# Two-wheel self-balancing camera robot

**Who and why**
- School and college labs that teach control and programming. They order from our catalogue, and want students to see how the robot works.
- 3,000 a year.

**What it must do**
- Balance on the spot, and recover from a push that leans it 20°.
- Reach 2 m/s on a hard floor, run on carpet and climb 10° ramps.
- Follow a line of 19 mm tape, and measure the distance to whatever the camera faces.
- Send live 640 × 480 video to a tablet 20 m away, without internet.
- Turn the view by remote through 160° sideways and 75° up and down. A hand can also trim the camera 10° any way, and it stays put.
- Run a 40-minute lesson on one charge.
- Stand on a bench with its wheels turning free, for programming.

**Limits**
- Parked on the bench, looking ahead, leads included: 280 mm along the axle, 180 mm deep, 250 mm high (the labs' storage bay).
- 1.5 kg, including whatever holds it on the bench.
- Dry rooms, 5 to 35 °C. It will topple onto the floor and must survive.
- A wheel or a circuit board is changed with hand tools.

**Must fit**
- Our 12.6 V lithium charger, whose outlet is a 5.5 × 2.1 mm barrel socket.
- Hobby-car wheels with a 12 mm hexagon and M4 screw, so that labs can swap wheels.

**Cost**
- Factory cost €95, with tooling spread over three years, for a €250 catalogue price.

**Our shop**
- Assembly benches and a small toolroom. Regular suppliers cover casting, machining, sheet and wire work, plastics and rubber, wood, plating, printing, electronics and catalogue parts.

**Design reasoning**

**1. Turn the brief into loads.** I keep 0.2 kg for the bench stand and size the robot at 1.3 kg.
- Ramp of 10°: 1.3 × 9.81 × sin 10° = 2.2 N at the floor.
- Catching a 20° lean: 1.3 × 9.81 × tan 20° = 4.6 N.
- Landing on one wheel at four times the weight: 51 N.

**2. Drive the wheels without gears.** A balancing robot reverses its torque all the time, so gear play becomes a constant wobble. Geared motors would also need encoders, which the cost aim discourages. Two bought NEMA 17 steppers, 34 mm long, drive the wheels directly, and the step rate gives the speed. The lean needs 4.6 × 0.0425 / 2 = 0.10 N m per wheel. The motor gives 0.32 N m at rest and 0.2 at 450 rpm. The price is current drawn even at a standstill, and no warning of a lost step.

**3. Let speed set the wheel.** At 85 mm over the tyre, 2 m/s takes 450 rpm. A 70 mm wheel would need 546 rpm, beyond the motor's 500. The spiked rubber tyre is for carpet, and a foam ring inside supports it without air. A brass coupler carries the 12 mm hexagon.

The wheel's middle is 36 mm from the motor's face. On landing, the 5 mm shaft sees 51 × 32 / 10.7 mm³ = 153 MPa where its flat begins, against a yield of about 340 for normalised C45. The front bearing sees 51 × 65 / 27.5 = 121 N, within a 625 bearing's static rating of about 380 N.

**4. Fold one sheet round both motors.** A cast chassis needs a die that 3,000 a year must repay. An inverted U of 1.5 mm stainless, 90 × 62 × 46.5 mm, needs none. Its weakest section is the top at the spacer holes, where 38.2 mm of width remains: 51 × 42.5 / 14.3 mm³ = 151 MPa, against a yield of about 205. A 1.2 mm sheet would reach 236 MPa.

**5. Keep the battery off the floor.** The charger fixes three lithium cells in series. Under the motors there is 21.5 mm to the floor; the 18.8 mm pack would leave under 3 mm. So it lies on the frame, on two foam pads. Pads and pack take 20.8 mm, which rules out 20 mm spacers under the deck; I use 25 mm. At a steady 2.7 A, 2.2 Ah lasts 49 minutes.

**6. Put the head beside the boards.** The head stands 117 mm above its floor. Above the driver board, whose plugs reach 149 mm, it would pass 265 mm. It therefore stands at one end of a 196 × 72 mm deck, with the video board and antenna at the other.

The controller and driver boards, each 70 mm long, stack between them. Side by side, the boards and the head's base would need 140 + 52 + 33 = 225 mm, more than the 200 mm over the tyres. The deck is 1.6 mm glass-epoxy, which insulates and comes from the circuit-board supplier.

**7. Use one small servo twice.** Two moulded halves clamp round the pan servo, so its case turns while its horn stays on the deck. The tilt servo moves with the cradle.
- Pan, with the camera tilted right back: 45 g at 80 mm, brought to 600°/s in 0.05 s, takes 0.06 N m.
- Tilt: 45 g at 58 mm, held level, takes 0.026 N m.
- Each servo gives 0.06 N m steadily and 0.16 at stall.

The rangefinder rides on the yoke and faces wherever the camera is panned.

**8. Trim the camera on a ball.** An 11 mm ball is pinched between a moulded socket and a rubber pad, meant to hold at any angle without a knob. The socket's high rear lip stops the stem 12° back, which keeps the camera off the driver board at full tilt. The camera's foot snaps between two clips, which fingers spread.

**9. Accept what low line sensors cost on ramps.** Two infrared sensors face down 52 mm ahead of the axle and 40 mm apart. That leaves 23 mm between their windows for the 19 mm tape. The windows meet the floor at a pitch of 32°.

With the centre of mass an estimated 25 mm above the axle, a 10° ramp needs a forward lean of asin(42.5 × sin 10° / 25) = 17°. That makes 27° to the ramp's surface. At about 12° of slope the windows ground.

**10. Keep the leads clear of wheels and head.**
- The pack feeds the driver board by a barrel plug, a 4 A fuse and two transistors, which the switch works and which also block a reversed plug. A 3 A step-down makes 5 V.
- Motor plugs pass through a 78 × 17 mm window in the frame, and leads rise through slots in the deck.
- Head leads have service loops, a spiral wrap and ties on yoke and deck.
- The camera's USB plug ends 6.5 mm inside the deck's edge, out of the way in a fall.

**11. Hold the motors on the bench.** Notches in two acrylic uprights hold the square motors, so the robot cannot pitch over. The tyres hang 1 mm clear of the base.

**Making**
- Frame, sensor bracket, ball clamp: laser-cut stainless; only the frame is bent.
- Stand: laser-cut acrylic.
- Deck and the three circuit boards: from the circuit-board supplier.
- Head, camera housing and rims: moulded, nearly all ABS; the rangefinder's holder is clear polycarbonate. Most faces have 0.7° of draft, and about 4° where mould steels shut on each other.
- Ball stem: die-cast zinc. Couplers: turned brass. Tyres: moulded rubber.
- Camera end plates, foam and rubber pads: die-cut. Foam rings: sawn from tube.
- Bought: motors, servos, pack, sensors, camera module, antenna, connectors, spacers, fasteners.

**Assembly**
1. Bolt the sensor bracket, long spacers and motors to the frame.
2. Plug in the motor leads, then stick on the pads and pack. Clamp the infrared sensors.
3. Build the camera on its foot, and the head round its servos.
4. Fit spacers, head and camera to the deck, and the deck to the frame.
5. Add controller, video board and driver board. Connect and tie the leads.
6. Fit couplers and wheels. Set the robot on its stand.

For service, a wheel comes off with one screw, and the driver board pulls off its sockets once unplugged.

**Check**
- 20° push: holding the lean takes 0.10 N m per wheel, of at least 0.2 up to 450 rpm; recovery takes more and is to be tested.
- 2 m/s: the motors reach 2.2 m/s at 500 rpm; balancing at 2 isn't shown. Little speed is then left to catch a forward lean; how much lean it catches must be worked out.
- 10° ramp: met by calculation at a steady lean, with 5° in hand; the swing on top must be worked out and tested. Steeper ramps soon ground the sensors.
- Carpet and tape line: to be tested.
- Distance: missed once the camera is tilted, because the rangefinder only pans; with the camera level, to be tested. Before release the rangefinder must move from the yoke to the cradle, so that it tilts too. Still to be worked out are a mount that clears the yoke and the camera's foot, a lead that follows the 90° of tilt, the tilt servo's load, the room to swing and the beam under hand trim. The model doesn't have this change yet: it still shows the rangefinder on the yoke.
- Video: 640 × 480 met, over the robot's own Wi-Fi; 20 m to be tested.
- View: met, 180° and 90° in all for the 160° and 75° asked. The tilt runs mostly upward, from 5° below to 85° above where the hand trim points the camera. Hand trim: met, at least 12° from upright; the grip is to be tested.
- 40 minutes: met by calculation, 49 with a new pack; the loss from age and cold is still to be worked out.
- Bench running: 1 mm clear as drawn; the tyres' size tolerance must be reckoned in, and their run-out is to be tested.
- Parked size: met, about 246 × 153 × 218 mm of 280 × 180 × 250.
- Mass: met, 1.3 kg of 1.5 (1.15 robot, 0.15 stand).
- 5 to 35 °C and toppling: to be tested.
- Wheel and board changes: met, with screwdriver and hexagon key. Charger: met, 3 × 4.2 = 12.6 V and a 5.5 × 2.1 mm plug. Wheel fit: met, 12 mm hexagon and M4 screw.
- Seeing how it works: met, no cover hides the motors or the three circuit boards.
- €95: not costed; parts, tools and labour must be priced before release. Direct drive, untooled sheet parts and one servo type serve it.

Trade-offs I accept, and one point still open:
- The camera's end stands 12.5 mm outside the tyre and the wrapped leads about 20 mm; the battery lead loops out at the other end.
- A camera turned sideways or backward by hand can touch the driver board when the head is panned 60 to 90° and tilted far back. This stays open: the ball needs a stop against turning, or the head a limit there.
- Changing the pack means taking off boards and deck.
- The power switch is the only stop by hand.

design.py (build123d, millimetres) builds the pieces and their assembly, and ends with product, the parts list, where each made piece names the folder of its shop programs. Its other words: bodies: what moves as one, the first standing still; joins: how the copies of a body hold; joints: a tree, each at 0 in the pose drawn; holds_by: the pair that keeps a setting, or hand, or load; lifts_off: kept on by its weight, or free to be pulled out; stops: copies that meet at the end of a range; cables: drawn only; order: each copy with the way it comes from, and how far; show: about six seconds of the product at work; yearly: how many are made in a year; spec: the ratings, loads, sizes and flows of such a product; turn: leaves its place by turning; drives: what moves each axis; tools: tool points with their payload; balances: it walks, flies, swims or balances. Part 1 of 3:

FILE: design.py
"""Two-wheel self-balancing camera robot on its stand. The axle lies along x, the robot's left is +x, its front -y."""
from functools import cache
from math import cos, radians, sin, sqrt, tan

from build123d import *


CUT, KEEP = Mode.SUBTRACT, Mode.INTERSECT
DRAFT, SHUT_OFF = 0.7, 4  # a face leans by SHUT_OFF where a mould's cavity and core close on each other along its edge
SLOPE, SHUT_SLOPE = tan(radians(DRAFT)), tan(radians(SHUT_OFF))
M3_CLEAR, M25_CLEAR, M2_CLEAR, PILOT_2 = 3.4, 2.8, 2.2, 1.6
NUT_H, LOCK_NUT_H = {2.5: 2, 3: 2.4}, 4
WASHER_T, PLUG_GRIP = 0.5, 0.02

# Stand
BASE_L, BASE_W, BASE_T, BASE_R = 198, 84, 5, 4
UPRIGHT_X, UPRIGHT_T, UPRIGHT_W, UPRIGHT_H = 34, 10, 70, 51
TAB_W, SLOT_PLAY, NOTCH_PLAY = 42, 0.6, 0.7  # cast sheet varies in thickness, and a motor may be 42.3 wide
STAND_HOLE_D, STAND_HOLE_Y, STAND_HOLE_Z = 3.5, 30, 5

# Stepper motor, NEMA 17
AXLE_Z = 48.5  # the spikes turn 1 clear of the stand's base
MOTOR_W, MOTOR_L, MOTOR_HOLES = 42, 34, 31
PILOT_D, PILOT_H = 22, 2
SHAFT_D, SHAFT_L, SHAFT_FLAT = 5, 18, 2
FRONT_BELL, REAR_BELL, BELL_ROOM_D = 8, 10, 36
ROTOR_D, AIR_GAP, ROTOR_TEETH, POLES = 25, 0.15, 50, 8
BEARING_D, BEARING_W, BEARING_Z = 16, 5, (-4, -31.5)  # 625ZZ
TIE_L, TIE_SEAT = 25, -30
MOTOR_SOCKET_Z = -27.5

# Frame and sensor bracket
SHEET_T, BEND_R = 1.5, 1.5
FRAME_L, FRAME_W, FRAME_UP, FRAME_DOWN, FRAME_R = 90, 62, 25.5, 21, 4
FRAME_PILOT_D = 22.5
FRAME_TOP = AXLE_Z + FRAME_UP
MOTOR_X = FRAME_L / 2 - SHEET_T
STAND_PLAY = MOTOR_X - UPRIGHT_X - UPRIGHT_T / 2
POST_X, POST_Y, POST_L = 37, 27.5, 25
POSTS = [(sx * POST_X, sy * POST_Y) for sx in (1, -1) for sy in (-1, 1)]
FRAME_WINDOW = (78, 17, 2)  # a motor lead's plug passes along it under the pack, and down between the motors
WAY, DECK_WAY_X = (8, 14, 3), 41  # a slot that passes a motor lead's XH plug
POWER_WAY, POWER_WAY_D = (46, 18), 11  # it passes the barrel plug
BRACKET_SCREWS = [(x, -POST_Y) for x in (9, -9)]
BRACKET_BACK, BRACKET_NOTCH, LOBE_R = -23, -34, 12.5
IR_X, IR_Y, IR_D, IR_HOLE_D = 20, -52, 18, 18.3  # M18 x 1; the windows meet the floor at 32 degrees of pitch, which a slope of 12 degrees asks
IR_L, IR_FACE_Z, IR_LENS_H, IR_BOOT_H = 47, 36, 2.5, 8
RING_NUT_D, RING_NUT_H = 24.5, 8.5

# Battery
CELL_D, CELL_L, SLEEVE_T, PACK_L, CORE_D = 18.4, 65, 0.2, 67, 1.8
PAD_L, PAD_W, PAD_Y, PAD_R, PAD_T = 62, 13, 15.5, 3, 2  # a pad under each outer cell keeps the pack off the steel
PACK_Z = FRAME_TOP + PAD_T + SLEEVE_T + CELL_D / 2

# Wheels; z runs outward from the tyre's middle
WHEEL_X, TYRE_D, TYRE_W, TYRE_WALL = 79.5, 85, 41, 2
SPIKE_H, SPIKE_ROOT, SPIKE_TIP, SPIKE_ROWS, SPIKES_ACROSS, SPIKE_PITCH, SPIKE_STAGGER = 2.8, 3.3, 1.3, 36, 5, 7, 0.3
CROWN_R, SHOULDER_R = TYRE_D / 2 - SPIKE_H, 6
RIM_W, LIP_R, SEAT_R, BEAD_Z = 38, 30.3, 28, (14.6, 17.2)
SPOKES, SPOKE_W, HUB_R, HUB_FACE, HUB_SEAT = 8, 5.5, 11, 4.3, 2.3
DISH_BACK, SPOKE_TOP = [(8.5, 0.9), (25.2, 12.4)], 16.3
SPOKE_GROOVE, GROOVE_W = [(11.5, 2), (11.5, 5.2), (22.5, 13.4), (24.4, 13.4), (24.4, 10)], 2.2
HEX_AF, HEX_FLOOR, HEX_DEPTH = 12, -0.5, 5  # 12 mm wheel hexagon
INSERT_D, INSERT_BORE, INSERT_W = 74, 54, 25
COUPLER_L, COUPLER_D, COUPLER_HEX, COUPLER_BORE_L, COUPLER_TAP_L, SET_SCREW_D, SET_SCREW_Z = 30, 11.5, 8, 14, 8, 3, 6
COUPLER_X = WHEEL_X + HEX_FLOOR - COUPLER_L

# Deck and boards
PCB_T, PITCH, PIN_W, PIN_HOLE, PCB_HOLE = 1.6, 2.54, 0.64, 1, 3.2
DECK_L, DECK_W, DECK_R = 196, 72, 2
DECK_Z = FRAME_TOP + POST_L
DECK_TOP = DECK_Z + PCB_T
SPACER_AF, SPACER_L, SPACER_TAP, STUD_L, LONG_STUD_L = 5.5, 16, 8, 5, 8
BOARD_L, BOARD_W, BOARD_R, BOARD_AT = 70, 56, 1, (-3.5, 2)  # clear of the camera foot at every pan and tilt
BOARD_HOLES = [(-20.3, -24.1), (31.2, -19), (31.2, 8.9), (-19, 24.1)]  # after the Arduino Uno
STRIPS = [(6, 5.08, -24.13), (6, 22.86, -24.13), (8, 20.32, 24.13), (8, -1.52, 24.13)]  # pins, x, y
SOCKET_H, SOCKET_DEPTH, STRIP_H, PIN_LONG, PIN_SHORT = 8.5, 4.7, 2.5, 6, 3
STRIP_GAP = PIN_LONG - SOCKET_DEPTH  # the driver board is seated when its pins stand on the floors of their contacts
CONTROLLER_Z = DECK_TOP + SPACER_L
DRIVER_Z = CONTROLLER_Z + PCB_T + SOCKET_H + STRIP_GAP + STRIP_H
HEADER_X, HEADER_Y, HEADER_PINS = 29.8, -9.8, 8
PLUG_ROWS, PLUG_H = {"left IR": 3, "right IR": 4, "pan": 5, "tilt": 6}, 14
JACK_AT, JACK_L, JACK_AXIS, POWER_PLUG_L = (-39, -20), 13.5, 6, 36  # 5.5 x 2.1 barrel
JACK_LUGS, JACK_LUG_D = [(13.7, 0), (7.7, 0), (10.7, -4.7)], 2.5
SWITCH_AT, SWITCH_STROKE, JUMPERS_AT = (-26.5, -8.5), 2, (-28, -10)
SWITCH_PINS = [(x, y) for y in (-2.5, 0, 2.5) for x in (-2.5, 2.5)]
JUMPER_PINS = [(sx * PITCH / 2, sy * PITCH / 2) for sx, sy in ((-1, 1), (-1, -1), (1, -1), (1, 1))]
XH_SOCKETS = {"left motor": (-35, 7, 180), "right motor": (-20, 28, 90)}  # mouth and its heading; only the motors have XH plugs
PH_SOCKETS = {"sonar": (27, 12, 0), "link": (-35, 20.5, 180)}  # the 5 V ports, wired alike
PH_DEPTH, PH_H, PH_W, PH_PINS, PH_PIN_W, PH_HOLE = 5.8, 4.8, 9.9, [(-6.25, 2 * (k - 1.5)) for k in range(4)], 0.5, 0.75  # JST S4B-PH-K
XH_DEPTH, XH_H, XH_W, XH_PINS = 7, 6, 12.4, [(-9.2, 2.5 * (k - 1.5)) for k in range(4)]  # JST S4B-XH-A
MICRO_AT = (-28.5, BOARD_W / 2)  # the programming port
VIDEO_AT, VIDEO_L, VIDEO_W, VIDEO_R = (-71, -3.5), 52, 57, 2
VIDEO_HOLES = [(sx * 22, sy * 24.5) for sx in (1, -1) for sy in (-1, 1)]
VIDEO_Z = DECK_TOP + NUT_H[3] + SPACER_L
SMA_PINS, SMA_PIN_D = [(0, 0), *[(sx * PITCH, sy * PITCH) for sx in (1, -1) for sy in (1, -1)]], 1.5
USB_PINS, USB_LUGS, USB_LUG_D = [(-13, y) for y in (-3.5, -1, 1, 3.5)], [(-10.3, s * 6.57) for s in (1, -1)], 2.3  # USB type A
USB_AT, USB_LIFT = (10, 11), 1.3  # set in, so that the plug ends 6.5 inside the deck's edge and is spared in a fall
VIDEO_LINK_AT = (-9, VIDEO_W / 2)
SMA_AT, SMA_AXIS, SMA_D, ANTENNA_OUT, ANTENNA_H = (-4, 0), 6.3, 6.35, 20.5, 44

# Micro servo; z runs along its output from the case's top face
SERVO_L, SERVO_W, SERVO_H, SERVO_OFF = 22.6, 12, 22.5, 5.4
EAR_SPAN, EAR_HOLES, EAR_Z = 32, 28, (-6.5, -4.1)
SERVO_BOSS_H, SPLINE_TIP, SPLINE_D, SPLINE_TEETH, SPLINE_TAP = 4, 7.4, 4.8, 20, 6
HORN_T, HORN_WEB, HORN_HUB_D, HORN_SOCKET, HORN_ARM, HORN_SCREW, CROSS_SCREW = 1.5, 1.4, 7, 2.8, 14.6, 11.7, 6.5

# Pan stage; from the pan axis at the deck's top
PAN_AT = (81.5, 4)
PLATE_L, PLATE_W, PLATE_H, PLATE_Y, PLATE_SINK, HORN_SEAT = 33, 36, 3.5, -3, 1.2, 1.5
PLATE_HOLES = [(sx * 13, PLATE_Y + sy * 14.5) for sx, sy in ((-1, -1), (1, 1), (1, -1), (-1, 1))]
COLLAR_D, COLLAR_WALL, COLLAR_TOP = 23, 1.6, 11.3
PAN_SERVO_Z = PLATE_H + HORN_WEB + SPLINE_TIP
YOKE_FRONT, YOKE_BACK, YOKE_LOW, YOKE_FLOOR, YOKE_BLOCK = -24, 15.5, 14, 20.5, 24.8
YOKE_SIDE, ARM_IN, ARM_OUT, HORN_FACE, ARM_R = 9.5, 14.5, 17, 19, 5.6
YOKE_INSIDE = [(0, YOKE_FLOOR), (SERVO_W / 2, YOKE_FLOOR + SERVO_W / 2 * SHUT_SLOPE), (ARM_IN, 27), (ARM_IN, 52)]
BLOCK_TOP = [(x, YOKE_BLOCK + (x - ARM_IN / 2) * SHUT_SLOPE) for x in (0, ARM_IN)]  # of the screws' blocks
YOKE_SCREWS, YOKE_SEAT, YOKE_SLIT = [(-20.3, 21.4), (9.7, 21.4)], 8, 0.4  # the screws draw the halves onto the servo across the slit
SHELF_FRONT, SHELF_W, SHELF_Z, SHELF_SCREW_Y = -32, 14, (17.3, 20.3), -28.5
TIE_LUG_Y, TIE_LUG_Z, TIE_LUG_W, TIE_LUG_T = 21, 20.5, 7, 1.6  # the leads are tied on it
TILT_Y, TILT_Z, PIVOT_D, EYE_D = 21.5, 43, 4, 4.3
TILT_SERVO_X = HORN_FACE - HORN_WEB - SPLINE_TIP

# Rangefinder, HC-SR04
SONAR_L, SONAR_H, SONAR_Y, SONAR_Z, CAN_D, CAN_L, CAN_X = 45, 20, -25, 41.7, 16, 12, 13
SONAR_PINS = (7.5, 6)  # above and behind the board's front
HOLDER_Y, HOLDER_T, HOLDER_R, HOLDER_TAB, HOLDER_FOOT, HOLDER_RIB = -33, 2, 11.5, 13, 8.7, 1.4

# Tilt stage; from the tilt axis
CRADLE_W, CRADLE_Y, CRADLE_Z = 31, (-28.5, 13), (6.3, 8.9)
LUG_X, LUG_T, EYE_X, EYE_R = TILT_SERVO_X + EAR_Z[0], 4, (-19.5, -17.5), 4.5
CLIP_Y, CLIP_L, CLIP_T, CLIP_FLARE = -9.5, 16, 1.7, 1.8  # two sprung clips, spread by hand, hold the camera foot
CLIP_X = CRADLE_W / 2 - CLIP_T
BARB, BARB_L, BARB_H, BARB_PLAY, BARB_WINDOW = 0.5, 11, 2.2, 0.2, (2.2, 13.5)
BALL_Y, BALL_Z, BALL_D = -13, 24.5, 11

# Camera foot; from the ball's centre
FOOT_W, FOOT_TOP, FOOT_UNDER, FOOT_SKIRT, FOOT_FRONT, FOOT_LIP = 40, -0.6, -2.7, 1.8, -21.8, -17.5
EAR_AT, EAR_T, EAR_ROOT, EAR_LOW, EAR_BACK = (27.5, -13.8), 4, -7, -19.1, 33  # the ears thin from their root down, on the inside
LABEL_W, LABEL_TOP = 20, -6
CLIP_SEAT, RAIL_X, RAIL_T, RAIL_LOW = -4.6, CLIP_X + 0.05, 1.8, -8.4  # each clip catches in a rail's groove, between two cheeks
DOME_R, DOME_Z, DOME_TOP, DOME_MOUTH, DOME_NOTCH = 8.3, -2.2, 4.1, 4.6, 5.5
DOME_LEAN, DOME_BACK = 8, 3.9  # the mouth's high rear lip stops the stem, so that the camera clears the driver board at full tilt
CLAMP_Y, CLAMP_Z, CLAMP_L, CLAMP_W, FRICTION_D, FRICTION_T = 10, -8.1, 27, 11, 9, 4  # the ball presses 1 into its pad

# Camera; from the middle of its body
CAMERA_LEAN, CAMERA_UP, BALL_SWING, BALL_BACK = 8, 33, 20, 12
OVAL_Y, OVAL_Z, SHELL_WALL, SHELL_L, SPIGOT_L, SPIGOT_STEP, CAP_L = 11.5, 15.75, 1.6, 48, 3, 1.3, 7
NECK_D, NECK_LOW, STEM_D, TEE_Z, TEE = 10, -20.5, 5.5, -17, (7.2, 3.6, 1.8)
END_PLATE, END_PLATE_T = [(11.1, 0, 18), (0, 16.3, 4.7), (-11.1, 0, 18), (0, -16.3, 4.7)], 1
MODULE_Y, MODULE_T, MODULE_SCREW_X, SHELL_SEAT = 1, 1.2, 16, 4.2
LENS_D, LENS_PITCH, LENS_HOLE_D, LENS_FRONT, GLASS_D = 12, 0.5, 15, -16.3, 7.5  # M12 x 0.5
BEZEL_R, BEZEL_T, BEZEL_BACK, BEZEL_SEAT, PEG_AT, PEG_D = 14.6, 1.1, -2, -12.9, (10.5, 5), 1.8
RING_D, RING_H = (19.5, 17), 4
LED_AT, LED_HOLE_D, MIC_AT, LEAD_X, LEAD_D = (12.8, -8), 3.5, (20.5, 6.5), 8.5, 3
LEAD_SLEEVE_D, LEAD_COLLAR_D, LEAD_COLLAR_Z = 4.2, 6, (-13.4, -11.5)  # moulded on the lead, it takes a pull inside the shells

# Spiral wrap and cable ties
WIRE_D, WRAP_D, WRAP_T, WRAP_TURNS = 1.2, 13, 0.7, 3.5
WRAP_ARC = [(114, 58, 128), (95.5, 58, 95), (63, 58, 77)]
TIE_W, TIE_T, TIE_HEAD, TIE_EDGE = 2.5, 1, (4.5, 3.5), 3.5
HEAD_TIE_X, LOOP_TIE_AT, LOOP_TIE_SPAN = 33, (6, 31.5), 8


# ---------------------------------------------------------------- features

def outline(plane, corners):
    """A face through corners (u, v) or (u, v, radius)."""
    with BuildSketch(plane) as sketch:
        Polygon(*[c[:2] for c in corners], align=None)
        for u, v, radius in (c for c in corners if len(c) == 3):
            fillet(sketch.vertices().sort_by_distance((u, v, 0))[0], radius)
    face = sketch.sketch.face()
    return face if face.normal_at().dot(plane.z_dir) > 0 else -face


def rectangle(u, v, radius=0):
    return [(a, b, radius) if radius else (a, b) for a, b in ((u[0], v[0]), (u[1], v[0]), (u[1], v[1]), (u[0], v[1]))]


def both(size, middle=0):
    return middle - size / 2, middle + size / 2


def shifted(places, by, turn=0):
    c, s = polar(1, turn)
    return [(by[0] + c * u - s * v, by[1] + s * u + c * v) for u, v in places]


def polar(radius, angle):
    return radius * cos(radians(angle)), radius * sin(radians(angle))


def teeth(count, outer, inner):
    return [polar((outer, inner)[k % 2], 180 * k / count) for k in range(2 * count)]


def hexagon(flats, turn=0):
    return [polar(flats / sqrt(3), turn + 60 * k) for k in range(6)]


def teardrop(big, small, length, at=(0, 0)):
    """Corners of a horn-shaped outline that points to -u."""
    lean = (big - small) / length
    half = lambda u: (big + u * lean) / sqrt(1 - lean ** 2)
    ends = ((big, big - 0.05), (-length - small, small - 0.05))
    return [(at[0] + u, at[1] + s * half(u), r) for (u, r), s in zip((ends[0], ends[0], ends[1], ends[1]), (-1, 1, 1, -1))]


def prism(corners, start, end, plane=Plane.XY, taper=0, mode=Mode.ADD):
    """The outline from start to end along the plane's normal; taper narrows it toward end."""
    face = outline(plane.offset(start), corners)
    return extrude(face if end > start else -face, abs(end - start), taper=taper, mode=mode)


def block(x, y, z, mode=Mode.ADD):
    return prism(rectangle(x, y), *z, mode=mode)


def rod(d, start, end, at=(0, 0), plane=Plane.XY, taper=0, mode=Mode.ADD):
    """A round from start to end along the plane's normal; taper narrows it toward end."""
    length = abs(end - start)
    way = Plane(plane.from_local_coords((*at, start)), z_dir=plane.z_dir * (1 if end > start else -1))
    narrow = d / 2 - length * tan(radians(taper))
    return add(Solid.make_cone(d / 2, narrow, length, way) if taper else Solid.make_cylinder(d / 2, length, way), mode=mode)


def turned(profile, mode=Mode.ADD):
    """A profile of (radius, z) revolved about z."""
    return revolve(outline(Plane.XZ, profile), Axis.Z, mode=mode)


def plate(length, width, radius, thickness, holes=(), ways=()):
    """A flat piece with round corners, holes (d, x, y) and cable ways (x, y)."""
    with BuildPart() as part:
        with BuildSketch():
            RectangleRounded(length, width, radius)
            for d, x, y in holes:
                with Locations((x, y)):
                    Circle(d / 2, mode=CUT)
            for at in ways:
                with Locations(at):
                    RectangleRounded(*WAY, mode=CUT)
        extrude(amount=thickness)
    return part.part


def tube(d, bore, start, end):
    with BuildPart() as part:
        rod(d, start, end)
        if bore:
            rod(bore, start, end, mode=CUT)
    return part.part


# ---------------------------------------------------------------- fasteners

def make_screw(d, length, head_d, head_h, point=0, socket=False):
    """A pan or button head screw; point is the length of a tapping screw's tip."""
    tip = [(0, -length), (0.2, -length), (d / 2, point - length)] if point else [(0, -length), (0.38 * d, -length), (d / 2, 0.12 * d - length)]
    with BuildPart() as part:
        turned([*tip, (d / 2, 0), (head_d / 2, 0), (head_d / 2, 0.6 * head_h, 0.45 * head_h), (0.29 * head_d, head_h), (0, head_h)])
        if socket:
            prism(hexagon(2), 0.3 * head_h, head_h, mode=CUT)
        else:
            for u, v in ((0.5 * head_d, 0.2 * d), (0.2 * d, 0.5 * head_d)):
                block(both(u), both(v), (0.4 * head_h, head_h), CUT)
    return part.part


def make_pan_screw(d, length):
    return make_screw(d, length, *{2: (4, 1.6), 2.5: (5, 2.1), 3: (5.6, 2.4), 4: (8, 3.1)}[d])


def make_tapping_screw(d, length):
    return make_screw(d, length, 1.9 * d, 0.83 * d, point=0.8 * d)


def make_set_screw():
    with BuildPart() as part:
        turned([(0, -SET_SCREW_D), (1.15, -SET_SCREW_D), (SET_SCREW_D / 2, 0.36 - SET_SCREW_D), (SET_SCREW_D / 2, 0), (0, 0)])
        prism(hexagon(1.5), -1.2, 0, mode=CUT)
    return part.part


def make_nut(d, flats):
    h, corner = NUT_H[d], flats / sqrt(3)
    with BuildPart() as part:
        prism(hexagon(flats), 0, h)
        turned([(d / 2, 0), (flats / 2, 0), (corner + 0.1, 0.4), (corner + 0.1, h - 0.4), (flats / 2, h), (d / 2, h)], KEEP)
    return part.part


def make_lock_nut():
    with BuildPart() as part:
        add(make_nut(3, 5.5))
        turned([(1.5, NUT_H[3]), (2.6, NUT_H[3]), (2.6, LOCK_NUT_H - 0.4), (2.2, LOCK_NUT_H), (1.5, LOCK_NUT_H)])
    return part.part


def make_spacer(length, stud=STUD_L):
    """Hexagon spacer, tapped M3 at the top, with an M3 stud below z = 0."""
    with BuildPart() as part:
        prism(hexagon(SPACER_AF), 0, length)
        rod(3, -stud, 0)
        rod(3, length - SPACER_TAP, length, mode=CUT)
    return part.part


# ---------------------------------------------------------------- stand

BASE_SLOTS = [rectangle(both(UPRIGHT_T + SLOT_PLAY, s * UPRIGHT_X), both(TAB_W + SLOT_PLAY)) for s in (1, -1)]
NOTCH_Y, NOTCH_Z = (MOTOR_W + NOTCH_PLAY) / 2, AXLE_Z - MOTOR_W / 2 - BASE_T
UPRIGHT_HALF = [(TAB_W / 2, -BASE_T), (TAB_W / 2, 0), (UPRIGHT_W / 2, 0), (UPRIGHT_W / 2, 30.5), (29.5, 35.5), (29.5, UPRIGHT_H - 3),
                (25.5, UPRIGHT_H), (NOTCH_Y, UPRIGHT_H), (NOTCH_Y, NOTCH_Z, 2)]
UPRIGHT = [*UPRIGHT_HALF, *[(-u, *rest) for u, *rest in reversed(UPRIGHT_HALF)]]


def make_stand_base():
    with BuildPart() as part:
        add(plate(BASE_L, BASE_W, BASE_R, BASE_T))
        for slot in BASE_SLOTS:
            prism(slot, 0, BASE_T, mode=CUT)
    return part.part


def make_stand_upright():
    """Lies flat; a motor rests in its notch."""
    with BuildPart() as part:
        prism(UPRIGHT, 0, UPRIGHT_T)
        for s in (1, -1):
            rod(STAND_HOLE_D, 0, UPRIGHT_T, (s * STAND_HOLE_Y, STAND_HOLE_Z), mode=CUT)
    return part.part


# ---------------------------------------------------------------- chassis

MOTOR_SCREWS = [(sx * MOTOR_HOLES / 2, sy * MOTOR_HOLES / 2) for sx in (1, -1) for sy in (1, -1)]
FRAME_TOP_HOLES = [(M3_CLEAR, *at) for at in POSTS + BRACKET_SCREWS]
FRAME_LEG_HOLES = [(FRAME_PILOT_D, 0, 0), *[(M3_CLEAR, *at) for at in MOTOR_SCREWS]]  # NEMA 17 face


def make_frame():
    """An inverted U about the middle of the axle."""
    x, z, outer = FRAME_L / 2, FRAME_UP, BEND_R + SHEET_T
    section = [(-x, -FRAME_DOWN), (-x, z, outer), (x, z, outer), (x, -FRAME_DOWN), (MOTOR_X, -FRAME_DOWN),
               (MOTOR_X, z - SHEET_T, BEND_R), (-MOTOR_X, z - SHEET_T, BEND_R), (-MOTOR_X, -FRAME_DOWN)]
    with BuildPart() as part:
        prism(section, *both(FRAME_W), Plane.XZ)
        fillet(part.edges().filter_by(Axis.X).group_by(Axis.Z)[0], FRAME_R)
        for d, *at in FRAME_TOP_HOLES:
            rod(d, z - SHEET_T, z, at, mode=CUT)
        prism(rectangle(both(FRAME_WINDOW[0]), both(FRAME_WINDOW[1]), FRAME_WINDOW[2]), z - SHEET_T, z, mode=CUT)
        for d, *at in FRAME_LEG_HOLES:
            rod(d, -x, x, at, Plane.YZ, mode=CUT)
    return part.part


def make_sensor_bracket():
    outer, inner, front, r = IR_X + LOBE_R, IR_X - LOBE_R, IR_Y - LOBE_R, LOBE_R - 0.1
    half = [(inner, BRACKET_NOTCH, 2), (inner, front, r), (outer, front, r), (outer, BRACKET_BACK, 1)]
    with BuildPart() as part:
        prism([*half, *[(-u, v, radius) for u, v, radius in reversed(half)]], 0, SHEET_T)
        for s in (1, -1):
            rod(IR_HOLE_D, 0, SHEET_T, (s * IR_X, IR_Y), mode=CUT)
        for at in BRACKET_SCREWS:
            rod(M3_CLEAR, 0, SHEET_T, at, mode=CUT)
    return part.part


CONTROLLER_POSTS, VIDEO_POSTS = shifted(BOARD_HOLES, BOARD_AT), shifted(VIDEO_HOLES, VIDEO_AT)
TIE_HOLES = [(HEAD_TIE_X, DECK_W / 2 - TIE_EDGE), *[(x, LOOP_TIE_AT[1]) for x in both(LOOP_TIE_SPAN, LOOP_TIE_AT[0])]]
DECK_HOLES = [*[(PCB_HOLE, *at) for at in POSTS + CONTROLLER_POSTS + VIDEO_POSTS + TIE_HOLES],
              *[(M25_CLEAR, *at) for at in shifted(PLATE_HOLES, PAN_AT)],
              (POWER_WAY_D, *POWER_WAY), (6, *PAN_AT)]
DECK_WAYS = [(s * DECK_WAY_X, 0) for s in (1, -1)]


def make_deck():
    return plate(DECK_L, DECK_W, DECK_R, PCB_T, DECK_HOLES, DECK_WAYS)


def make_battery_pad():
    """Double-sided foam tape."""
    return plate(PAD_L, PAD_W, PAD_R, PAD_T)


def make_battery_sleeve():
    with BuildPart() as part:
        for wall, mode in ((SLEEVE_T, Mode.ADD), (0, CUT)):
            with BuildSketch(Plane.YZ):
                SlotCenterToCenter(2 * CELL_D, CELL_D + 2 * wall)
            extrude(amount=PACK_L / 2 - SLEEVE_T + wall, both=True, mode=mode)
            if wall:
                fillet(part.edges().group_by(Axis.X)[0] + part.edges().group_by(Axis.X)[-1], 0.5)
        rod(2 * CORE_D + 0.4, 0, PACK_L, (CELL_D, 0), Plane.YZ, mode=CUT)  # the lead leaves here
    return part.part


def make_cell():
    with BuildPart() as part:
        turned([(0, 0), (8.8, 0), (CELL_D / 2, 0.5), (CELL_D / 2, 63.3), (8.8, 63.8), (3.3, 63.8), (3.3, CELL_L), (0, CELL_L)])
    return part.part


def make_protection_board():
    with BuildPart() as part:
        block(both(50), both(6), (CELL_D / 2 - 1.6, CELL_D / 2))  # in the valley between two cells
    return part.part


def make_cell_strip():
    with BuildPart() as part:
        block((CELL_L / 2, CELL_L / 2 + 0.2), both(CELL_D + 6), both(6))
    return part.part


def make_ir_body():
    """E18-D80NK barrel; z = 0 is its window."""
    low = IR_D / 2 - 0.45
    ribs = [p for k in range(4, 28) for p in ((IR_D / 2, k), (IR_D / 2 - 0.07, k + 0.5))]  # the thread's crests
    with BuildPart() as part:
        turned([(0, IR_LENS_H), (low, IR_LENS_H), (IR_D / 2, IR_LENS_H + 0.6), *ribs, (IR_D / 2, IR_L - 1), (0, IR_L - 1)])
    return part.part


def make_ir_window():
    with BuildPart() as part:
        turned([(0, 0), (8.4, 0, 0.6), (8.4, IR_LENS_H), (0, IR_LENS_H)])
    return part.part


def make_ir_cap():
    """The back cap with its cable boot and indicator lamp."""
    with BuildPart() as part:
        turned([(0, IR_L - 1), (8.8, IR_L - 1), (8.8, IR_L), (3.8, IR_L), (3.2, IR_L + IR_BOOT_H), (0, IR_L + IR_BOOT_H)])
        with Locations((5.5, -3, IR_L)):
            Sphere(1.9, arc_size1=0, align=(Align.CENTER, Align.CENTER, Align.MIN))
    return part.part


def make_ring_nut():
    with BuildPart() as part:
        prism(teeth(60, RING_NUT_D / 2, RING_NUT_D / 2 - 0.4), 0, RING_NUT_H / 2)
        prism([polar(11.8, 22.5 + 45 * k) for k in range(8)], RING_NUT_H / 2, RING_NUT_H)
        rod(IR_D, 0, RING_NUT_H, mode=CUT)
    return part.part


# ---------------------------------------------------------------- stepper motor; z = 0 is its mounting face

STATOR_Z = (REAR_BELL - MOTOR_L, -FRONT_BELL)


def motor_section(corner):
    a, b = MOTOR_W / 2, MOTOR_W / 2 - corner
    return [(a, -b), (a, b), (b, a), (-b, a), (-a, b), (-a, -b), (-b, -a), (b, -a)]


def make_front_bell():
    with BuildPart() as part:
        prism(motor_section(4), -FRONT_BELL, 0)
        rod(PILOT_D, 0, PILOT_H)
        rod(BELL_ROOM_D, -FRONT_BELL, BEARING_Z[0], mode=CUT)
        rod(BEARING_D, BEARING_Z[0], BEARING_Z[0] + BEARING_W, mode=CUT)
        rod(10, 0, PILOT_H, mode=CUT)
        for at in MOTOR_SCREWS:
            rod(3, -FRONT_BELL, 0, at, mode=CUT)
    return part.part


def make_stator():
    bore = ROTOR_D + 2 * AIR_GAP
    with BuildPart() as part:
        with BuildSketch(Plane.XY.offset(STATOR_Z[0])):
            Polygon(*motor_section(5.5), align=None)
            Circle(BELL_ROOM_D / 2, mode=CUT)
            Circle(bore / 2 + 1)
            with PolarLocations(bore / 2, POLES, 180 / POLES):
                Rectangle(3, 2, mode=CUT)
            with PolarLocations(16, POLES):
                Rectangle(6, 3.6)
            Circle(bore / 2, mode=CUT)
            with Locations(*MOTOR_SCREWS):
                Circle(PCB_HOLE / 2, mode=CUT)
        extrude(amount=STATOR_Z[1] - STATOR_Z[0])
    return part.part


def make_winding():
    """Eight coils and the ring of wire that links them."""
    low, high = STATOR_Z
    with BuildPart() as part:
        for k in range(POLES):
            pole = Plane.YZ.rotated((0, 0, 360 / POLES * k))
            prism(rectangle(both(9), (low - 2.7, high + 2.7), 2.5), 14, 17.2, pole)
            prism(rectangle(both(3.6), (low, high)), 14, 17.2, pole, mode=CUT)
        add(tube(33, 30, low - 3, low - 2))
    return part.part


def make_rear_bell():
    top, z = STATOR_Z[0], MOTOR_SOCKET_Z
    with BuildPart() as part:
        prism(motor_section(4), -MOTOR_L, top)
        rod(BELL_ROOM_D, top - 3.5, top, mode=CUT)
        rod(20, top - 3.5, BEARING_Z[1] + BEARING_W)
        rod(BEARING_D, BEARING_Z[1] - 0.5, top, mode=CUT)
        rod(10, -MOTOR_L, top, mode=CUT)
        for at in MOTOR_SCREWS:
            rod(PCB_HOLE, TIE_SEAT, top, at, mode=CUT)
            rod(6, -MOTOR_L, TIE_SEAT, at, mode=CUT)
    return part.part


def make_rotor():
    """Shaft, magnet and two toothed cups, half a tooth apart."""
    low, high = STATOR_Z
    middle = (low + high) / 2
    with BuildPart() as part:
        turned([(0, 1 - MOTOR_L), (SHAFT_D / 2, 1 - MOTOR_L), (SHAFT_D / 2, SHAFT_L - 0.5), (SHAFT_D / 2 - 0.5, SHAFT_L), (0, SHAFT_L)])
        rod(7.5, BEARING_Z[1] + BEARING_W, BEARING_Z[0])
        rod(21, middle - 1, middle + 1)
        for span, turn in (((low, middle - 1), 0), ((middle + 1, high), 180 / ROTOR_TEETH)):
            prism(teeth(ROTOR_TEETH, ROTOR_D / 2, ROTOR_D / 2 - 0.6), *span, Plane.XY.rotated((0, 0, turn)))
        block((SHAFT_FLAT, SHAFT_D), both(SHAFT_D), (PILOT_H + 2, SHAFT_L), CUT)
    return part.part


def make_motor_socket():
    """JST PH socket with six ways; x = 0 is the motor's side."""
    with BuildPart() as part:
        block((0, 6), both(16), both(6))
        block((1, 6), both(13.8), both(4.4), CUT)
        block((2.5, 6), both(8.4), (2, 3), CUT)  # the window of the plug's latch
    return part.part


def make_motor_plug():
    with BuildPart() as part:
        block((1, 6), both(13.8), both(4.4 + PLUG_GRIP))
        block((6, 7.5), both(15), both(4.4))
        for k in range(6):
            block((6, 7.5), both(1.4, 2 * (k - 2.5)), both(2.2), CUT)  # the contacts' cavities
    return part.part


# ---------------------------------------------------------------- wheels

def make_coupler():
    """Brass hub; z = 0 faces the motor."""
    r, corner, shoulder = COUPLER_D / 2, HEX_AF / sqrt(3), COUPLER_L - COUPLER_HEX
    with BuildPart() as part:
        prism(hexagon(HEX_AF), 0, COUPLER_L)
        turned([(0, 0), (r - 0.5, 0), (r, 0.5), (r, shoulder), (corner + 0.1, shoulder + corner + 0.1 - r),
                (corner + 0.1, COUPLER_L - corner - 0.1 + r), (r, COUPLER_L), (0, COUPLER_L)], KEEP)
        turned([(0, 0), (SHAFT_D / 2 + 0.4, 0), (SHAFT_D / 2 + 0.01, 0.4), (SHAFT_D / 2 + 0.01, COUPLER_BORE_L), (1.65, COUPLER_BORE_L + 0.5),
                (1.65, COUPLER_L - COUPLER_TAP_L), (2, COUPLER_L - COUPLER_TAP_L), (2, COUPLER_L), (0, COUPLER_L)], CUT)
        rod(SET_SCREW_D, -r, r, (0, SET_SCREW_Z), Plane.YZ, mode=CUT)  # two M3 set screws
    return part.part


def make_rim():
    w, (inner, outer) = RIM_W / 2, BEAD_Z
    seat = [(LIP_R, w), (LIP_R, outer + 0.15), (SEAT_R, outer), (SEAT_R, inner), (SEAT_R + 1.5, inner - 0.1), (SEAT_R + 1.5, inner - 1.3), (SEAT_R, inner - 1.4)]
    well = [(26.7, -w), (26.2, DISH_BACK[1][1] - 1.6), DISH_BACK[1], (25.3, inner), (26.6, w - 1.6), (26.7, w - 0.8), (28.2, w - 0.7), (28.3, w - 0.3), (29.3, w - 0.3), (29.4, w)]
    with BuildSketch(Plane.XY.offset(DISH_BACK[0][1])) as window:
        Polygon((0, 0), polar(32, 0), polar(32, 360 / SPOKES), align=None)
        with PolarLocations(0, 2, 0, 720 / SPOKES):
            Rectangle(70, SPOKE_W + 0.3, mode=CUT)
        Circle(HUB_R, mode=CUT)
    with BuildPart() as part:
        turned([(0, DISH_BACK[0][1]), *DISH_BACK, (26.4, DISH_BACK[1][1]), (26.4, SPOKE_TOP), (23.5, SPOKE_TOP), (7.5, HUB_FACE), (0, HUB_FACE)])
        opening = extrude(window.sketch, RIM_W / 2, taper=-DRAFT, mode=Mode.PRIVATE)
        with PolarLocations(0, SPOKES):
            add(opening, mode=CUT)
        turned([*seat, *[(r, -z) for r, z in reversed(seat)], *well])
        rod(17, DISH_BACK[0][1], HEX_FLOOR - HEX_DEPTH, taper=1)
        for k in range(SPOKES):
            prism(SPOKE_GROOVE, *both(GROOVE_W), Plane.XZ.rotated((0, 0, 360 / SPOKES * k)), mode=CUT)
            rod(3.2, HUB_FACE, HUB_FACE + 2.8, polar(9, 360 / SPOKES * (k + 0.5)), taper=4)  # dummy wheel bolts
        prism(hexagon(HEX_AF + 0.3), HEX_FLOOR - HEX_DEPTH, HEX_FLOOR, taper=DRAFT, mode=CUT)
        rod(9.5, HUB_FACE, HUB_SEAT, taper=2, mode=CUT)
        rod(4.3, HEX_FLOOR, HUB_SEAT, mode=CUT)
    return part.part


def make_tyre():
    w, mirrored = TYRE_W / 2, lambda half: [*half, *[(r, -z, *radius) for r, z, *radius in reversed(half)]]
    outside = [(SEAT_R, BEAD_Z[1]), (LIP_R + 0.1, BEAD_Z[1]), (LIP_R + 0.1, RIM_W / 2), (32.4, w, 3), (CROWN_R, w, SHOULDER_R), (CROWN_R, 0.25), (CROWN_R + 0.2, 0.1)]
    inside = [(SEAT_R, BEAD_Z[0]), (LIP_R + 1.4, BEAD_Z[0]), (LIP_R + 2.2, w - TYRE_WALL, 1), (CROWN_R - TYRE_WALL, w - TYRE_WALL, SHOULDER_R - TYRE_WALL)]
    spikes = []
    for k in range(SPIKE_ROWS):
        way = Vector(*polar(1, 360 / SPIKE_ROWS * (k + 0.5)), 0)
        for j in range(SPIKES_ACROSS):
            z = SPIKE_PITCH * (j - (SPIKES_ACROSS - 1) / 2 + (SPIKE_STAGGER if k % 2 else -SPIKE_STAGGER))
            spikes.append(Solid.make_cone(SPIKE_ROOT / 2 + 0.4, SPIKE_TIP / 2, SPIKE_H + 1.2, Plane(way * (CROWN_R - 1.2) + (0, 0, z), z_dir=way)))
    with BuildPart() as part:
        turned([*mirrored(outside), *reversed(mirrored(inside))])
        add(spikes)
    return part.part


def make_tyre_insert():
    return tube(INSERT_D, INSERT_BORE, *both(INSERT_W))


# ---------------------------------------------------------------- boards and what plugs into them; z = 0 is a board's top for its parts

def row(count, x=0, y=0, along_y=False):
    steps = [PITCH * (k - (count - 1) / 2) for k in range(count)]
    return [(x, y + s) if along_y else (x + s, y) for s in steps]


STACK_PINS = [at for strip in STRIPS for at in row(*strip)]
HEADER_COLUMNS = [x for x, _ in row(3, HEADER_X)]
HEADER_SPOTS = [at for x in HEADER_COLUMNS for at in row(HEADER_PINS, x, HEADER_Y, True)]


def make_controller_board():
    return plate(BOARD_L, BOARD_W, BOARD_R, PCB_T, [*[(PCB_HOLE, *at) for at in BOARD_HOLES], *[(PIN_HOLE, *at) for at in STACK_PINS + shifted(JUMPER_PINS, JUMPERS_AT)]])


def make_driver_board():
    xh, ph = [[at for x, y, heading in sockets.values() for at in shifted(pins, (x, y), heading)] for sockets, pins in ((XH_SOCKETS, XH_PINS), (PH_SOCKETS, PH_PINS))]
    holes = [(PIN_HOLE, STACK_PINS + HEADER_SPOTS + shifted(SWITCH_PINS, SWITCH_AT) + xh), (PH_HOLE, ph), (JACK_LUG_D, shifted(JACK_LUGS, JACK_AT))]
    return plate(BOARD_L, BOARD_W, BOARD_R, PCB_T, [(d, *at) for d, places in holes for at in places])


def make_video_board():
    holes = [(PCB_HOLE, VIDEO_HOLES), (SMA_PIN_D, shifted(SMA_PINS, SMA_AT)), (USB_LUG_D, shifted(USB_LUGS, USB_AT, 90)), (PIN_HOLE, shifted(USB_PINS, USB_AT, 90)),
             (PH_HOLE, shifted(PH_PINS, VIDEO_LINK_AT, 90))]
    return plate(VIDEO_L, VIDEO_W, VIDEO_R, PCB_T, [(d, *at) for d, places in holes for at in places])


def legs(places, width=PIN_W, top=0):
    for x, y in places:
        block(both(width, x), both(width, y), (-PIN_SHORT, top))


def make_strip(count, height, hole=PIN_W):
    """The housing of a 2.54 mm header, socket or plug."""
    with BuildPart() as part:
        with BuildSketch():
            Rectangle(count * PITCH - 0.04, PITCH - 0.04)
            with Locations(*row(count)):
                Rectangle(hole, hole, mode=CUT)
        extrude(amount=height)
    return part.part


def make_header_pin():
    with BuildPart() as part:
        block(both(PIN_W), both(PIN_W), (-PIN_SHORT, STRIP_H + PIN_LONG))
    return part.part


def make_socket_contact():
    with BuildPart() as part:
        block(both(1.2), both(1.2), (0, SOCKET_H - 0.5))
        block(both(PIN_W), both(PIN_W), (-PCB_T - 2.7, 0))
        block(both(PIN_W), both(PIN_W - PLUG_GRIP), (SOCKET_H - SOCKET_DEPTH, SOCKET_H), CUT)
    return part.part


def make_lead_plug(count):
    """2.54 mm crimp housing with a latch window for each way."""
    with BuildPart() as part:
        add(make_strip(count, PIN_LONG + 0.5, PIN_W - PLUG_GRIP))
        block(both(count * PITCH - 0.04), both(PITCH - 0.04), (PIN_LONG + 0.5, PLUG_H))
        for x, _ in row(count):
            block(both(1.3, x), (-PITCH, 0.4 - PITCH / 2), (8, 10.5), CUT)
        for x, _ in row(count - 1):
            block(both(0.2, x), (-PITCH, 0.2 - PITCH / 2), (0, PLUG_H), CUT)  # seams between the ways
    return part.part


def make_barrel_jack():
    """Its mouth is at x = 0 and faces -x."""
    with BuildPart() as part:
        block((0, 3.5), both(9), (0, 10.4))
        block((3.5, JACK_L), both(9), (0, JACK_AXIS))
        rod(8.2, 3.5, JACK_L, (0, JACK_AXIS), Plane.YZ)
        rod(5.5, 0, 10, (0, JACK_AXIS), Plane.YZ, mode=CUT)
        rod(2.1, 1.5, 10, (0, JACK_AXIS), Plane.YZ)
        block(both(0.4, JACK_LUGS[1][0]), both(2.2), (-PIN_SHORT, 0))
    return part.part


def make_jack_lug(riveted=False):
    """One is riveted to the centre pin on the jack's back, one stands on its side."""
    with BuildPart() as part:
        prism(rectangle(both(2.2), (-PIN_SHORT, JACK_AXIS + 1), 1), *both(0.4), Plane.YZ)
        if riveted:
            rod(3.2, -0.2, 0.2, (0, JACK_AXIS), Plane.YZ)
            rod(2, 0.2, 0.6, (0, JACK_AXIS), Plane.YZ, taper=30)
    return part.part


def make_barrel_plug():
    """z runs from its shoulder toward the lead."""
    ribs = [p for k in range(4) for z, r in [(22 + 3 * k, 4.4 - 0.4 * k)] for p in ((r, z), (r - 0.9, z + 0.1), (r - 0.9, z + 0.9), (r - 0.1, z + 1))]
    with BuildPart() as part:
        turned([(1.05, -9.5), (2.76, -9.5), (2.76, 0), (4.7, 0, 0.8), (4.7, 18), *ribs, (2.6, POWER_PLUG_L), (0, POWER_PLUG_L), (0, 0), (1.05, 0)])
        for turn in (-30, -10, 10, 30, 150, 170, 190, 210):
            for z in (5.5, 7, 8.5, 10):
                prism(rectangle(both(1), both(0.8, z)), 4.4, 5, Plane.YZ.rotated((0, 0, turn)), mode=CUT)  # finger grips
    return part.part


def make_switch_body():
    with BuildPart() as part:
        block(both(8.5), both(8.5), (0, 6.5))
        block(both(4.2), both(4.2), (4 - SWITCH_STROKE, 6.5), CUT)
        legs(SWITCH_PINS)
    return part.part


def make_switch_plunger():
    with BuildPart() as part:
        block(both(4.1), both(4.1), (4, 8.6))
        block(both(2), both(2.6), (8.6, 11.7))
        block(both(2.6), both(3), (10.6, 11.2))
    return part.part


def make_jumper_caps():
    with BuildPart() as part:
        for x, _ in row(2):
            block(both(2.3, x), both(5), (STRIP_H, 9.5))
        block(both(5), both(5), (0, STRIP_H))
        legs(JUMPER_PINS)
    return part.part


def make_socket(depth, width, height, wall, pins=(), pin_w=PIN_W):
    """A side-entry socket whose mouth is at x = 0 and faces +x, with a key along its roof."""
    with BuildPart() as part:
        block((-depth, 0), both(width), (0, height))
        block((1 - depth, 0), both(width - 2 * wall), (wall, height - wall), CUT)
        block((1 - depth, 0), both(width / 4, width / 6), (height / 2 + wall / 2, height))
        legs(pins, pin_w, height / 2)
        for x, y in pins:
            block((x, 0.5 - depth), both(pin_w, y), (height / 2 - pin_w, height / 2))
    return part.part


def make_plug(depth, width, height, wall, grip):
    """The plug for that socket; grip is the length, width and height of what stays outside."""
    with BuildPart() as part:
        block((1 - depth, 0), both(width - 2 * wall + PLUG_GRIP), (wall, height - wall))
        block((1 - depth, 0), both(width / 4, width / 6), (height / 2 + wall / 2, height), CUT)
        prism(rectangle(both(grip[1]), both(grip[2], height / 2), grip[2] / 4), 0, grip[0], Plane.YZ)
    return part.part


XH, PH, USB_A, MICRO_B = (XH_DEPTH, XH_W, XH_H, 0.8), (PH_DEPTH, PH_W, PH_H, 0.6), (13, 13.1, 5.7, 0.5), (5, 7.5, 2.5, 0.3)
XH_GRIP, PH_GRIP, USB_GRIP = (2, 11.5, 4.4), (2, 9.8, 4.4), (22, 15, 7.5)


def make_usb_socket():
    """It stands on two feet, so that the plug clears the board."""
    with BuildPart() as part:
        add(make_socket(*USB_A).moved(Pos(0, 0, USB_LIFT)))
        for x in (-2, USB_LUGS[0][0]):
            block(both(2, x), both(USB_A[1] - 3), (0, USB_LIFT))
        legs(USB_PINS, top=USB_LIFT + USB_A[2] / 2)
        legs(USB_LUGS, 1.5, USB_LIFT + USB_A[3])
    return part.part


def make_sma_jack():
    """Elbow socket; its 1/4-36 barrel points to -x."""
    with BuildPart() as part:
        block(both(7), both(7), (0, SMA_AXIS + 3.5))
        rod(SMA_D, -3.5, -11.5, (0, SMA_AXIS), Plane.YZ)
        legs(SMA_PINS, 1)
    return part.part


def make_antenna_elbow():
    """About the jack's axis, with x = 0 at the jack's middle."""
    with BuildPart() as part:
        prism(hexagon(8), -6.5, -14.5, Plane.YZ)
        rod(4.5, -14.5, 3 - ANTENNA_OUT, plane=Plane.YZ)
        block(both(6, -ANTENNA_OUT), both(6), both(6))
        rod(4.5, 3, 6, (-ANTENNA_OUT, 0))
        rod(SMA_D, -6.5, -11.5, plane=Plane.YZ, mode=CUT)
    return part.part


def make_antenna_whip():
    rings = [p for z in (ANTENNA_H - 7, ANTENNA_H - 4.8) for p in ((3.6, z), (3.3, z + 0.3), (3.6, z + 0.6))]
    with BuildPart() as part:
        turned([(0, 6), (3.8, 6), *rings, (3.6, ANTENNA_H - 1.2, 1.5), (0.8, ANTENNA_H), (0, ANTENNA_H)])
    return part.part


# ---------------------------------------------------------------- servos and horns

SERVO_EARS = both(EAR_HOLES, SERVO_OFF)
SPLINE = teeth(SPLINE_TEETH, SPLINE_D / 2, SPLINE_D / 2 - 0.25)


def make_servo_case():
    with BuildPart() as part:
        prism(rectangle(both(SERVO_L, SERVO_OFF), both(SERVO_W), 0.6), -SERVO_H, 0)
        block(both(EAR_SPAN, SERVO_OFF), both(SERVO_W), EAR_Z)
        rod(SERVO_W - 0.4, 0, SERVO_BOSS_H)
        rod(5.5, 0, SERVO_BOSS_H, (5.9, 0))
        rod(SPLINE_D + 0.1, -2, SERVO_BOSS_H, mode=CUT)
        for x in SERVO_EARS:
            rod(M2_CLEAR, *EAR_Z, (x, 0), mode=CUT)
    return part.part


def make_servo_output():
    with BuildPart() as part:
        rod(SPLINE_D, -2, SERVO_BOSS_H)
        prism(SPLINE, SERVO_BOSS_H, SPLINE_TIP)
        rod(2, SPLINE_TIP - SPLINE_TAP, SPLINE_TIP, mode=CUT)
    return part.part


def horn(arms, holes):
    """z = 0 is the spline's tip. arms: (heading, length, tip radius); holes: (d, x, y)."""
    with BuildPart() as part:
        rod(HORN_HUB_D, -HORN_SOCKET, HORN_WEB)
        for heading, length, tip in arms:
            prism(teardrop(HORN_HUB_D / 2 + 0.1, tip, length), HORN_WEB - HORN_T, HORN_WEB, Plane.XY.rotated((0, 0, heading)))
        prism(SPLINE, -HORN_SOCKET, 0, mode=CUT)
        for d, *at in [(M2_CLEAR, 0, 0), *holes]:
            rod(d, -HORN_T, HORN_WEB, at, mode=CUT)
    return part.part


def make_cross_horn():
    return horn([(0, 14.3, 2), (180, 14.3, 2), (90, CROSS_SCREW + 0.6, 2), (270, CROSS_SCREW + 0.6, 2)], [(1.2, 0, s * CROSS_SCREW) for s in (1, -1)])


def make_arm_horn():
    return horn([(180, HORN_ARM, 2.4)], [(1.5, HORN_SCREW, 0)])

# ---------------------------------------------------------------- pan stage

def make_pan_base():
    r = COLLAR_D / 2
    with BuildPart() as part:
        prism(rectangle(both(PLATE_L), both(PLATE_W, PLATE_Y), 2), 0, PLATE_H, taper=1)
        turned([(r, PLATE_H), (r - 0.12, COLLAR_TOP), (r - COLLAR_WALL + 0.12, COLLAR_TOP), (r - COLLAR_WALL, PLATE_H)])
        prism([(-2.7, PLATE_H), (2.7, PLATE_H), (3, COLLAR_TOP), (-3, COLLAR_TOP)], -r - 1, r + 1, Plane.YZ, mode=CUT)  # the horn's long arms pass here
        rod(4.6, 0, PLATE_H, mode=CUT)
        for s in (1, -1):
            rod(1.8, 0, PLATE_H, (0, s * CROSS_SCREW), mode=CUT)
            rod(3.5, 0, HORN_SEAT, (0, s * CROSS_SCREW), mode=CUT)
        for at in PLATE_HOLES:
            rod(M25_CLEAR, 0, PLATE_H, at, mode=CUT)
            rod(5.1, PLATE_H - PLATE_SINK, PLATE_H, at, mode=CUT)
    return part.part


@cache
def yoke_pocket():
    """The room of the pan servo's case and ears in one yoke half; under the ears it flares toward the slit."""
    depth, play = SERVO_W / 2 - 0.02, 0.4
    ears = [PAN_SERVO_Z - z for z in reversed(EAR_Z)]
    with BuildPart() as part:
        prism(rectangle(both(SERVO_L + play, -SERVO_OFF), (ears[0], YOKE_BLOCK + 2)), 0, depth, Plane.YZ, DRAFT)
        prism(rectangle(both(SERVO_L + play + 2 * depth * SHUT_SLOPE, -SERVO_OFF), (YOKE_LOW - 2, ears[1])), 0, depth, Plane.YZ, SHUT_OFF)
        prism(rectangle(both(EAR_SPAN + 1.5 * play, -SERVO_OFF), (ears[0] - play / 2, ears[1] + play / 2)), 0, depth, Plane.YZ, DRAFT)
    return part.part


@cache
def yoke_half():
    """What both halves share, on the +x side."""
    tilt, top = (TILT_Y, TILT_Z), YOKE_INSIDE[-1][1]
    section = [(0, YOKE_LOW), (YOKE_SIDE, YOKE_LOW), (YOKE_SIDE, 19.6), (ARM_OUT, 25.6), (ARM_OUT, top), *reversed(YOKE_INSIDE)]
    side = [(YOKE_FRONT, YOKE_LOW), (YOKE_BACK, YOKE_LOW), (YOKE_BACK, TILT_Z), (4.6, TILT_Z + 3), (YOKE_FRONT + 2, 26.6), (YOKE_FRONT, 24.9)]
    (front, _), (rear, _) = YOKE_SCREWS
    with BuildPart() as blocks:
        for y in ((YOKE_FRONT - 1, front + 3.9), both(7.2, rear + 0.3)):
            prism(rectangle(y, (YOKE_FLOOR - 1, YOKE_BLOCK + 1)), 13, 0, Plane.YZ, DRAFT)
        prism([(0, YOKE_FLOOR - 0.5), (YOKE_SIDE - 1, YOKE_FLOOR - 0.5), *reversed(BLOCK_TOP)], -40, 40, Plane.XZ, mode=KEEP)
    with BuildPart() as part:
        prism(section, -40, 40, Plane.XZ)
        add(blocks.part)
        prism(side, 0, ARM_OUT, Plane.YZ, DRAFT, KEEP)
        prism(teardrop(ARM_R, 4.2, HORN_ARM, tilt), ARM_IN, ARM_OUT, Plane.YZ, DRAFT)
        prism(rectangle((SHELF_FRONT, YOKE_FRONT + 1), SHELF_Z), 0, SHELF_W / 2, Plane.YZ, DRAFT)
        for y in (-15, 5):
            prism([(YOKE_SIDE - 0.5, 17.6), (YOKE_SIDE + 2.8, 22.1), (YOKE_SIDE - 0.5, 20.5)], -y - 0.7, -y + 0.7, Plane.XZ)  # gussets
        add(yoke_pocket(), mode=CUT)
        rod(M25_CLEAR, SHELF_Z[0] - 1, SHELF_Z[1] + 1, (0, SHELF_SCREW_Y), mode=CUT)
        split(bisect_by=Plane.YZ.offset(YOKE_SLIT / 2))
    return part.part


def make_horn_yoke():
    tilt, (front, back), (low, top) = (TILT_Y, TILT_Z), both(TIE_LUG_W, TIE_LUG_Y), both(TIE_LUG_W, TIE_LUG_Z)
    lug = [(YOKE_BACK - 2, low), (back, low, 1.5), (back, top, 1.5), (front, top, 1.5), (front, YOKE_FLOOR - 0.5), (YOKE_BACK - 2, YOKE_FLOOR - 0.5)]
    with BuildPart() as part:
        add(yoke_half())
        prism(teardrop(ARM_R - 0.5, 3.8, HORN_ARM, tilt), ARM_OUT, HORN_FACE, Plane.YZ, DRAFT)
        prism(teardrop(HORN_HUB_D / 2 + 0.25, 2.55, HORN_ARM, tilt), HORN_FACE - HORN_T, HORN_FACE, Plane.YZ, mode=CUT)
        rod(HORN_HUB_D + 0.4, HORN_FACE, ARM_IN, tilt, Plane.YZ, DRAFT, CUT)
        rod(1.1, ARM_IN, HORN_FACE, (TILT_Y - HORN_SCREW, TILT_Z), Plane.YZ, mode=CUT)
        prism(lug, YOKE_SLIT / 2, YOKE_SLIT / 2 + TIE_LUG_T, Plane.YZ, DRAFT)
        rod(PCB_HOLE, 0, YOKE_SLIT + TIE_LUG_T, (TIE_LUG_Y, top - TIE_EDGE), Plane.YZ, mode=CUT)
        for at in YOKE_SCREWS:
            rod(PILOT_2, 0, 7, at, Plane.YZ, DRAFT, CUT)
    return part.part


def make_pin_yoke():
    with BuildPart() as part:
        add(yoke_half())
        rod(PIVOT_D, ARM_OUT, -EYE_X[0], (TILT_Y, TILT_Z), Plane.YZ)
        rod(PIVOT_D, -EYE_X[0], 0.6 - EYE_X[0], (TILT_Y, TILT_Z), Plane.YZ, taper=35)
        for at in YOKE_SCREWS:
            rod(M2_CLEAR, 0, YOKE_SEAT, at, Plane.YZ, mode=CUT)
            rod(4.1, ARM_OUT, YOKE_SEAT, at, Plane.YZ, DRAFT, CUT)
        mirror(about=Plane.YZ, mode=Mode.REPLACE)
    return part.part


HOLDER_LOW = SHELF_Z[1] - SONAR_Z


def make_sonar_holder():
    """About the middle between the transducers, with y = 0 on its back."""
    with BuildPart() as part:
        with BuildSketch(Plane.XZ):
            with Locations((CAN_X, 0), (-CAN_X, 0)):
                Circle(HOLDER_R)
            with Locations((0, -HOLDER_R / 2 - 0.25)):
                Rectangle(2 * (CAN_X + HOLDER_R), HOLDER_R + 0.5)
            fillet(vertices().group_by(Axis.Y)[0], 2)
            with Locations((0, 0)):
                Circle(CAN_X - HOLDER_R, mode=CUT)
            with Locations((0, HOLDER_LOW)):
                Rectangle(HOLDER_TAB, -HOLDER_LOW - HOLDER_R, align=(Align.CENTER, Align.MIN))
            with Locations((CAN_X, 0), (-CAN_X, 0)):
                Circle(CAN_D / 2 + 0.15, mode=CUT)
        extrude(amount=HOLDER_T)
        prism(rectangle(both(HOLDER_TAB), (HOLDER_LOW, HOLDER_LOW + HOLDER_T)), 0, -HOLDER_FOOT, Plane.XZ, DRAFT)
        for s in (1, -1):  # ribs
            with BuildPart(mode=Mode.ADD):
                prism(rectangle(both(HOLDER_RIB, s * (HOLDER_TAB / 2 - 1)), (HOLDER_LOW + 1, -HOLDER_R)), 0, -HOLDER_FOOT, Plane.XZ, DRAFT)
                prism([(0, HOLDER_LOW), (HOLDER_FOOT - 0.5, HOLDER_LOW), (HOLDER_FOOT - 0.5, HOLDER_LOW + 3.5), (0, -HOLDER_R)], *both(HOLDER_TAB), Plane.YZ, mode=KEEP)
        y, r = SHELF_SCREW_Y - HOLDER_Y, M25_CLEAR / 2
        prism([(-r, y - r, r - 0.05), (r, y - r, r - 0.05), (r + 0.1, HOLDER_FOOT), (-r - 0.1, HOLDER_FOOT)], HOLDER_LOW, HOLDER_LOW + HOLDER_T, mode=CUT)
    return part.part


def make_sonar_board():
    """z = 0 is its front, on which the transducers stand; its header points up along y."""
    with BuildPart() as part:
        add(plate(SONAR_L, SONAR_H, 0.5, PCB_T, [(1.8, sx * 20.6, sy * 8.2) for sx in (1, -1) for sy in (1, -1)]).moved(Pos(0, 0, -PCB_T)))
        for x in (-14, 0, 14):
            block(both(4, x), both(9, -2), (-PCB_T - 1.5, -PCB_T))
        block(both(4 * PITCH), (SONAR_PINS[0] - STRIP_H, SONAR_PINS[0]), (-SONAR_PINS[1] - PITCH / 2, -PCB_T))
        for x, _ in row(4):
            block(both(PIN_W, x), (SONAR_PINS[0], SONAR_PINS[0] + PIN_LONG), both(PIN_W, -SONAR_PINS[1]))
            rod(1.6, 0, 1, (x, SONAR_PINS[0]), taper=30)  # soldered tails
    return part.part


def make_transducer():
    with BuildPart() as part:
        turned([(0, 0), (CAN_D / 2, 0), (CAN_D / 2, CAN_L, 0.6), (6.3, CAN_L), (6.3, CAN_L - 1.2), (0, CAN_L - 1.2)])
    return part.part


def make_transducer_mesh():
    with BuildPart() as part:
        rod(12.6, CAN_L - 1.2, CAN_L - 0.8)
        with BuildSketch(Plane.XY.offset(CAN_L - 1.2)):
            with Locations([at for at in GridLocations(1.4, 1.4, 9, 9).local_locations if at.position.length < 5.7]):
                Circle(0.35)
        extrude(amount=0.4, mode=CUT)
    return part.part


def make_sonar_crystal():
    with BuildPart() as part:
        prism(rectangle(both(10), both(3.8, -7.6), 1.8), 0, 3.5)
    return part.part


# ---------------------------------------------------------------- tilt stage

LUG_Y = [-x for x in SERVO_EARS]
